We need a 60 mm Petri dish for microbiology labs and for the firms that sell them ready-poured plates: single use, sterile, vented, with a loose lid. Reckon on 5 million a year. Each takes 15 mL of warm medium and mustn't spill when someone rocks it to 8 degrees to spread it. People inspect cultures through top and bottom, so I want at least 18 cm² of clear view. It has to breathe wherever the lid happens to sit, keep settling dust out, and open without a tug.

It must run on the fillers, racks and counters our customers own. Those take a base whose wall is 54 to 65 mm across all the way up and 13 to 20 mm high, with a lid 6 to 10.5 mm high and 1 to 3 mm wider inside than the base. Leave at least 5 mm of base showing under the lid for fingers. Filled plates get stacked twenty high under a shelf with 310 mm of clear height, and they mustn't stick together when wet. A gloved pinch of 3 N mustn't craze it. Keep the empty dish under 6.5 g, because it all ends up as lab waste.

Medium goes in at up to 65 °C and sets before stacking; after that it's 10 to 40 °C, with the odd wipe of 70% ethanol. Plates are bagged and irradiated at 10 to 30 kGy. We're a normal labware maker: clean-room moulding, blow moulding, thermoforming, printing, assembly and bagging in house, plus outside toolmakers, glass and rubber suppliers and a contract steriliser.

The designer's answer:

**What the dish has to carry**

A filled dish is about 5.9 g of plastic and 15 g of medium, so it weighs 0.205 N. In a stack of twenty, the bottom lid carries nineteen others: 19 × 0.205 = 3.9 N. The other load is the 3 N pinch, which is worst at the rim of the open base. Nothing here needs a latch or a seal. The bag keeps the dish sterile until it is opened, and after that the lid keeps dust out by overlapping the base.

**A clear plastic that survives the dose and the weight limit**

Polypropylene is too hazy to inspect through. Polycarbonate is clear, but at 1.20 g/cm³ against 1.05 the same dish would weigh 6.8 g and miss the limit. I choose medical-grade crystal polystyrene for both pieces. It takes the radiation dose, watery media and a 65 °C fill. It is brittle, so corners and rib roots need radii, and it can never go in an autoclave.

Thermoforming suits the volume, but a sheet of one thickness cannot carry a solid rib on one face and stay flat on the other. I need such ribs for venting and stacking, so both pieces are injection moulded.

**A base at the small end of what the fillers accept**

The wall must stay at least 54 mm across down to the heel. With a 57 mm rim, a draft of 4.5° brings the straight wall down to 55.1 mm where the heel rounding starts. A 56 mm rim would leave only 0.1 mm to spare there, and would let the lid slide 1.1 mm each way, too far for a stack of twenty. The taper frees the base from a polished tool and widens the air path under the lid.

The base is 13 mm high, the least the fillers take. Fifteen millilitres stands 6.5 mm deep and leaves 5.3 mm to the rim. Over a 28 mm radius the liquid reaches the lip at just over 10°, so rocking needs no more height. A 15 mm base would make a stack of twenty 317.5 mm tall, too high for the shelf.

**Where the grams go**

The walls take the pinch, so they get 0.75 mm. The floor and top get 0.6 mm. Walls of 1.0 mm would bring the pair to 6.8 g, and a floor and top of 0.75 mm to about 6.7 g. Going the other way, a 0.6 mm wall keeps only (0.6/0.75)³, or half, of its bending stiffness.

**Breathing with the lid pushed to one side**

A flat lid lying on a flat rim can seal on a film of condensate. Notches in the rim would vent, but only in places, and they would lower the lip that holds the liquid. Instead, three lugs under the lid hold it 0.25 mm off the rim. Air passes under the skirt, up between the walls and through the slit, while dust would have to climb 6.4 mm. Three supports all bear under the lid's own weight; a fourth would let the lid rock unless all were exactly level.

The lid has 0.64 mm of play each way. A lug only as long as the rim is thick would lose the rim when the lid slides. Each lug therefore runs from the skirt inward to a radius of 25.1 mm. With the lid hard over, the rim's inner edge is at 27.1 mm, still 2 mm inside the lug's end.

The skirt and top together are 7.3 mm high, which leaves the skirt's edge 6.5 mm above the bench. A lid at the fillers' 10.5 mm limit would leave under 4 mm for fingers. A lead-in 0.2 mm wide inside the edge helps the skirt over the rim.

**Stacking without sticking**

A flat floor on a flat lid would scratch, slide and hold a film of water. The base stands on a foot ring 53 mm across and 0.55 mm high, split into five arcs with gaps of about 5 mm that let air in. A bead 0.5 mm high runs round the lid's top and stops the foot of the dish above after 0.55 mm of slide. The foot is taller than the bead, so the heel passes over it and the two steep flanks meet. A 5 mm gap in the bead lets air and water out.

Both rings sit at the edge, outside the view. The foot lies under the floor's inside corner, so any sink behind it also falls there.

**What the moulds ask for**

At 5 million a year, multi-cavity hot-runner tools with a straight pull pay off, and neither piece has an undercut. The ribs taper by 5° and are blended 0.15 mm at the root. The base parts where the rim's outer rounding begins, so its edge gate stays off the face that carries the lid. The lid parts and is gated at the skirt's edge. Stripper rings push the pieces off, which keeps ejector marks out of the view. A warm blade trims the gate tabs.

**From the press to the bag**

The dish itself has no bought parts; resin and bags come in. Trim both pieces, remove static and inspect. Stand the base on its foot and lower the lid until the lugs land. Then stack, bag, seal and irradiate.

**Check against the brief**

- **Volume:** not shown yet. Two mouldings and no fastening suit it, but 5 million a year is one of each piece every 6.3 s round the clock; the cavities and presses for that must be worked out from the cycle time.
- **15 mL rocked to 8°:** met for slow rocking, since it spills at just over 10°. Slopping in a quick rock is to be tested.
- **Clear view:** met. Inside the foot there is 21.4 cm² against the 18 asked, and the three lug tips hide only a few square millimetres.
- **Filler sizes:** met, except for the base's height. The wall is 55.1 to 57.0 mm across (54 to 65 allowed) and 13 mm high (13 to 20). The lid is 7.8 mm high with its bead (6 to 10.5), and 1.3 to 1.5 mm wider inside above its lead-in (1 to 3). The base's height sits at the lower limit, so any spread in moulding takes some below it. It must be drawn taller by that tolerance, for which the shelf leaves (310 − 277.5) / 20 = 1.6 mm a dish.
- **Finger room:** met, with 5 mm asked; the skirt is 6.5 mm above the bench and 6.0 mm above the underside of the floor.
- **Mass:** met, 5.65 cm³ × 1.05 = 5.9 g of the 6.5 g allowed.
- **Stack height:** met, 19 × 13.85 + 14.35 = 277.5 mm under the 310 mm shelf.
- **Stack stability:** met on a level shelf. Foot and lid play add up to 0.55 + 0.64 = 1.2 mm per dish. If every dish drifts the same way, the nineteen upper ones bear on the bottom lid 10 × 1.2 = 12 mm off centre, within its three lugs, which hold to 14 mm. A shelf 1° out of level makes that 12 + 2.3 = 14.3 mm, just past them. That stays open: the foot's slide must shrink by at least 0.1 mm, which gives 10 × 1.09 + 2.3 = 13.2 mm. Until then a full stack must be set square. With 3.3 mm of play they would bear 33 mm off, beyond the rim, and a falling stack can break and spill live cultures. The closer fit asks for aim: a foot set down on the bead leaves the dish tilted until it is nudged in. Whether the customers' machines stack to within 0.55 mm is to be tested.
- **Stack load:** to be tested. With the stack square, each lug presses 1.3 N on about 0.2 mm², or 6.5 MPa, which is modest. A leaning stack loads one lug more, and the top's sag between lugs needs measuring.
- **Wet stacks parting:** to be tested. The heel clears the bead by only 0.05 mm in height, so a bowed floor could touch it, and the 0.55 mm channel between foot and bead can hold water.
- **3 N pinch:** to be tested. I estimate that crazing starts near 6.5 N, at the foot's root, with the open rim pinched. The rim gives about 0.6 mm per newton, so the base is better held low. It will not stand a full-hand squeeze.
- **Breathing and dust:** to be tested. Condensate may bridge parts of a 0.25 mm slit, and a stack that leans more than about 14 mm off centre can tip the lid off a lug and close the slit on one side. Play alone gives up to 12 mm, and a shelf 1° out of level adds 2.3 mm, so the shorter slide is needed here too.
- **Opening:** met when dry, with the lid's own 0.027 N to lift. A 3 N pinch just below the skirt bears at about half the wall's height, so the rim spreads by some 0.5 × 3 × 0.6 = 0.9 mm, within the lid's 1.3 mm of room. A lid wet with condensate is to be tested.
- **Heat, ethanol and radiation:** heat is met, with a 65 °C fill against the 80 °C the dish stands briefly and unloaded. So is radiation, with 30 kGy against the 1,000 kGy and more that polystyrene takes. Crazing after a wipe is to be tested, and the dose that makes the dish sterile must be set from its germ count with the steriliser.

design.py (build123d, millimetres) builds the pieces and their assembly, and ends with product, the parts list, where each made piece names the folder of its shop programs. Its other words: bodies: what moves as one, the first standing still; joints: a tree, each at 0 in the pose drawn; loose: taken away before the rest moves; stops: copies that meet at the end of a range; order: each copy with the way it comes from, and how far; show: about six seconds of the product at work; carries: the load of its use; yearly: how many are made in a year; spec: the ratings, loads, sizes and flows of such a product.

FILE: design.py
"""Sterile vented Petri dish, 60 x 14: a base and a loose lid, both moulded in crystal polystyrene."""
from math import radians, tan

from build123d import *


# Both pieces
WALL = 0.75  # skirt and base wall, which take the pinch
PANE = 0.6  # floor and top
CORNER_R = 0.6  # outside of heel and shoulder
INNER_R = 0.5  # inside of heel and shoulder
EDGE_R = 0.15  # rim and skirt edge
RIB_W = 0.5  # feet and lugs at the root, as thin as will fill, against sink
RIB_DRAFT = 5
ROOT_R = 0.15  # blend at the root of feet, bead and lugs

# Base: its wall is the standard face "dish 60" (54 to 65 across, 13 to 20 high)
BASE_D = 57  # at the rim; leaves the lid 0.64 of play each way
BASE_H = 13  # holds 15 mL with 5 of freeboard
BASE_DRAFT = 4.5
FOOT_D = 53  # centre line of the foot ring
FOOT_H = 0.55  # the heel clears the bead of the lid below, and the foot's flank stops against it
FOOT_R = 0.15
NOTCHES = 5  # let air under a stacked dish
NOTCH_ANGLE = 12  # between the centres of the feet's round ends
NOTCH_AT = 225

# Lid: its skirt is the standard face "dish 60 lid" (1 to 3 wider inside than the base, 6 to 10.5 high)
LID_D = 60  # at the skirt's edge
SKIRT_H = 7.3
LID_DRAFT = 1
LEAD_H = 0.6  # lead-in inside the skirt's edge
LEAD_W = 0.2
BEAD_D = 55.2  # centre line of the stacking bead, which stops the next dish after 0.55 of slide
BEAD_W = 0.7
BEAD_H = 0.5
BEAD_R = 0.25
GAP_ANGLE = 12  # between the centres of the bead's round ends
GAP_AT = 45
LUGS = 3  # vent lugs, on which the lid rests
LUG_H = 0.25  # the vent slit over the rim
LUG_L = 4.5  # still bears on the rim when the lid is pushed aside

CEILING = SKIRT_H - PANE
SKIRT_R = LID_D / 2 - WALL
LID_Z = BASE_H + LUG_H - CEILING


def cup_section(d, closed_z, open_z, draft):
    """Half section of a cup: d across at its open end, narrowing by draft toward its closed end."""
    inner_z = closed_z + (PANE if open_z > closed_z else -PANE)
    lean = tan(radians(draft))
    rim_out, rim_in = (d / 2, open_z), (d / 2 - WALL, open_z)
    corner_out = (d / 2 - lean * abs(open_z - closed_z), closed_z)
    corner_in = (d / 2 - WALL - lean * abs(open_z - inner_z), inner_z)
    with BuildSketch() as section:
        with BuildLine():
            Polyline((0, closed_z), corner_out, rim_out, rim_in, corner_in, (0, inner_z), close=True)
        make_face()
        for corner, radius in ((corner_out, CORNER_R), (corner_in, INNER_R)):
            fillet(section.vertices().sort_by_distance(corner)[0], radius)
    return section.sketch


def make_base():
    with BuildPart() as base:
        # Floor and wall
        with BuildSketch(Plane.XZ):
            add(cup_section(BASE_D, FOOT_H, BASE_H, BASE_DRAFT))
        revolve(axis=Axis.Z)
        fillet(base.edges().group_by(Axis.Z)[-1], EDGE_R)
        # Foot ring: arcs with an air notch between each two
        with BuildSketch(Plane.XY.offset(FOOT_H)):
            with BuildLine():
                foot = CenterArc((0, 0), FOOT_D / 2, NOTCH_ANGLE / 2, 360 / NOTCHES - NOTCH_ANGLE, mode=Mode.PRIVATE)
            with PolarLocations(0, NOTCHES):
                SlotArc(foot, RIB_W)
        extrude(amount=-FOOT_H, taper=RIB_DRAFT)
        underside = base.faces().filter_by(Plane.XY).group_by(Axis.Z)[1][0]
        fillet(underside.inner_wires().edges(), ROOT_R)
        fillet(base.edges().group_by(Axis.Z)[0], FOOT_R)
    return base.part


def make_lid():
    with BuildPart() as lid:
        # Top and skirt, with its lead-in
        with BuildSketch(Plane.XZ):
            add(cup_section(LID_D, SKIRT_H, 0, LID_DRAFT))
            Polygon((SKIRT_R - LEAD_W, 0), (SKIRT_R + LEAD_W, 0), (SKIRT_R - LEAD_W, 2 * LEAD_H), align=None, mode=Mode.SUBTRACT)
        revolve(axis=Axis.Z)
        fillet(lid.edges().group_by(Axis.Z)[0], EDGE_R)
        # Stacking bead with one air gap
        with BuildSketch(Plane.XY.offset(SKIRT_H)):
            with BuildLine():
                bead = CenterArc((0, 0), BEAD_D / 2, GAP_ANGLE / 2, 360 - GAP_ANGLE, mode=Mode.PRIVATE)
            SlotArc(bead, BEAD_W)
        extrude(amount=BEAD_H, taper=RIB_DRAFT)
        top = lid.faces().filter_by(Plane.XY).sort_by(Axis.Z)[-2]
        fillet(top.inner_wires().edges(), ROOT_R)
        fillet(lid.edges().group_by(Axis.Z)[-1], BEAD_R)
        # Vent lugs, running inward from the skirt
        with BuildSketch(Plane.XY.offset(CEILING)):
            with PolarLocations((LID_D - WALL - LUG_L) / 2, LUGS):
                SlotOverall(LUG_L, RIB_W)
        extrude(amount=-LUG_H, taper=RIB_DRAFT)
        fillet(lid.edges(Select.NEW), ROOT_R)
    return lid.part


if __name__ == "__main__":
    base, lid = make_base(), make_lid()
    assembly = Compound(children=[
        Location((0, 0, 0), (0, 0, NOTCH_AT)) * base,  # Base-1
        Location((0, 0, LID_Z), (0, 0, GAP_AT)) * lid,  # Lid-1
    ])

# Handling: only weight resists, and the lid's friction on the rim
# The dish is held with a pinch of 1 to 3 N, the base below the skirt and the lid by its skirt
LIFT = 25
TURN = 90
ROCK = 8  # 15 mL reaches the rim at 10 degrees
DISH_N = 0.058  # empty; 15 mL of medium adds 0.15
LID_N = 0.027
ROCK_TORQUE = 0.6  # the liquid runs to the low side
OVER_TORQUE = 0.4  # the gel lies off the dish's middle
FRICTION = 0.4
LID_TORQUE = round(FRICTION * LID_N * (BASE_D - WALL) / 2, 2)
BASE_GRIP = [BASE_D / 2 - (BASE_H - LID_Z / 2) * tan(radians(BASE_DRAFT)), 0, LID_Z / 2]
LID_GRIP = [LID_D / 2, 0, LID_Z + SKIRT_H / 2]

product = {
    "name": "Sterile vented Petri dish, 60 mm",
    "yearly": 5000000,
    "pieces": {
        "Base": {"folder": "base", "material": "PS medical", "finish": "clear"},
        "Lid": {"folder": "lid", "material": "PS medical", "finish": "clear"},
    },
    "bodies": {"base": ["Base-1"], "lid": ["Lid-1"]},
    # The lid turns all round and comes right off; its sideways play of 0.64 each way is in the sizes, but has no joint of its own
    "joints": [{"name": "lid", "type": "turn-slide", "on": "base", "moves": "lid", "at": [0, 0, BASE_H], "axis": [0, 0, 1],
                "range": [0, LIFT], "loose": True}],
    "stops": [{"joint": "lid.slide", "at": 0, "between": ["Lid-1", "Base-1"]}],
    "order": [{"put": ["Base-1"]}, {"put": ["Lid-1"], "from": [0, 0, 1], "travel": LIFT}],
    "show": [
        {"move": {"lid.slide": LIFT}, "seconds": 2},
        {"move": {"lid.slide": 0}, "seconds": 2},
        {"move": {"lid.turn": TURN}, "seconds": 1},
        {"move": {"lid.turn": 0}, "seconds": 1},
    ],
    "carries": [{"on": ["Lid-1"], "newtons": 4}],  # twenty filled dishes; they bear on a ring inside the bead, not on the whole top
    "spec": {
        "size": [LID_D, LID_D, LID_Z + SKIRT_H + BEAD_H],
        "grams": 5.9,  # empty
        "mates": [["Base-1", "dish 60"], ["Lid-1", "dish 60 lid"]],
        "wetted": ["Base-1", "Lid-1"],
        "meets": ["water", "ethanol"],  # watery media; ethanol only as a 70% wipe
        "range_c": [-10, 80],  # 80 only briefly and unloaded, 65 for hot filling, never autoclaved
        "acts": [
            {"act": "lift", "mate": "bench", "from": 0, "to": LIFT, "grip": "Base-1", "at": BASE_GRIP,
             "by": ["weight"], "curve": [[0, DISH_N], [LIFT, DISH_N]], "source": "worked"},
            {"act": "plate lid off", "joint": "lid.slide", "from": 0, "to": LIFT, "grip": "Lid-1", "at": LID_GRIP, "hold": "Base-1",
             "by": ["weight"], "curve": [[0, LID_N], [LIFT, LID_N]], "source": "worked"},
            {"act": "plate lid on", "joint": "lid.slide", "from": LIFT, "to": 0, "grip": "Lid-1", "at": LID_GRIP, "hold": "Base-1",
             "by": ["weight"], "curve": [[LIFT, -LID_N], [0, -LID_N]], "source": "worked"},
            {"act": "rock to spread the medium", "mate": "bench", "from": 0, "to": ROCK, "grip": "Base-1", "at": BASE_GRIP,
             "by": ["weight", "liquid medium"], "curve": [[0, 0], [ROCK, -ROCK_TORQUE]], "source": "worked"},
            {"act": "turn the lid on its lugs", "joint": "lid.turn", "from": 0, "to": TURN, "grip": "Lid-1", "at": LID_GRIP, "hold": "Base-1",
             "by": ["weight", ["Lid-1", "Base-1"]], "curve": [[0, LID_TORQUE], [TURN, LID_TORQUE]], "source": "worked"},
            {"act": "turn over, lid and base held together", "mate": "bench", "from": 0, "to": 180, "grip": "Base-1", "at": BASE_GRIP,
             "hold": "Lid-1", "by": ["weight", "set medium"], "curve": [[0, 0], [90, OVER_TORQUE], [180, 0]], "source": "worked"},
            {"act": "set down on a stack", "mate": "top of the dish below", "from": LIFT, "to": 0, "grip": "Base-1", "at": BASE_GRIP,
             "by": ["weight"], "curve": [[LIFT, -DISH_N], [0, -DISH_N]], "source": "worked"},
        ],
    },
}
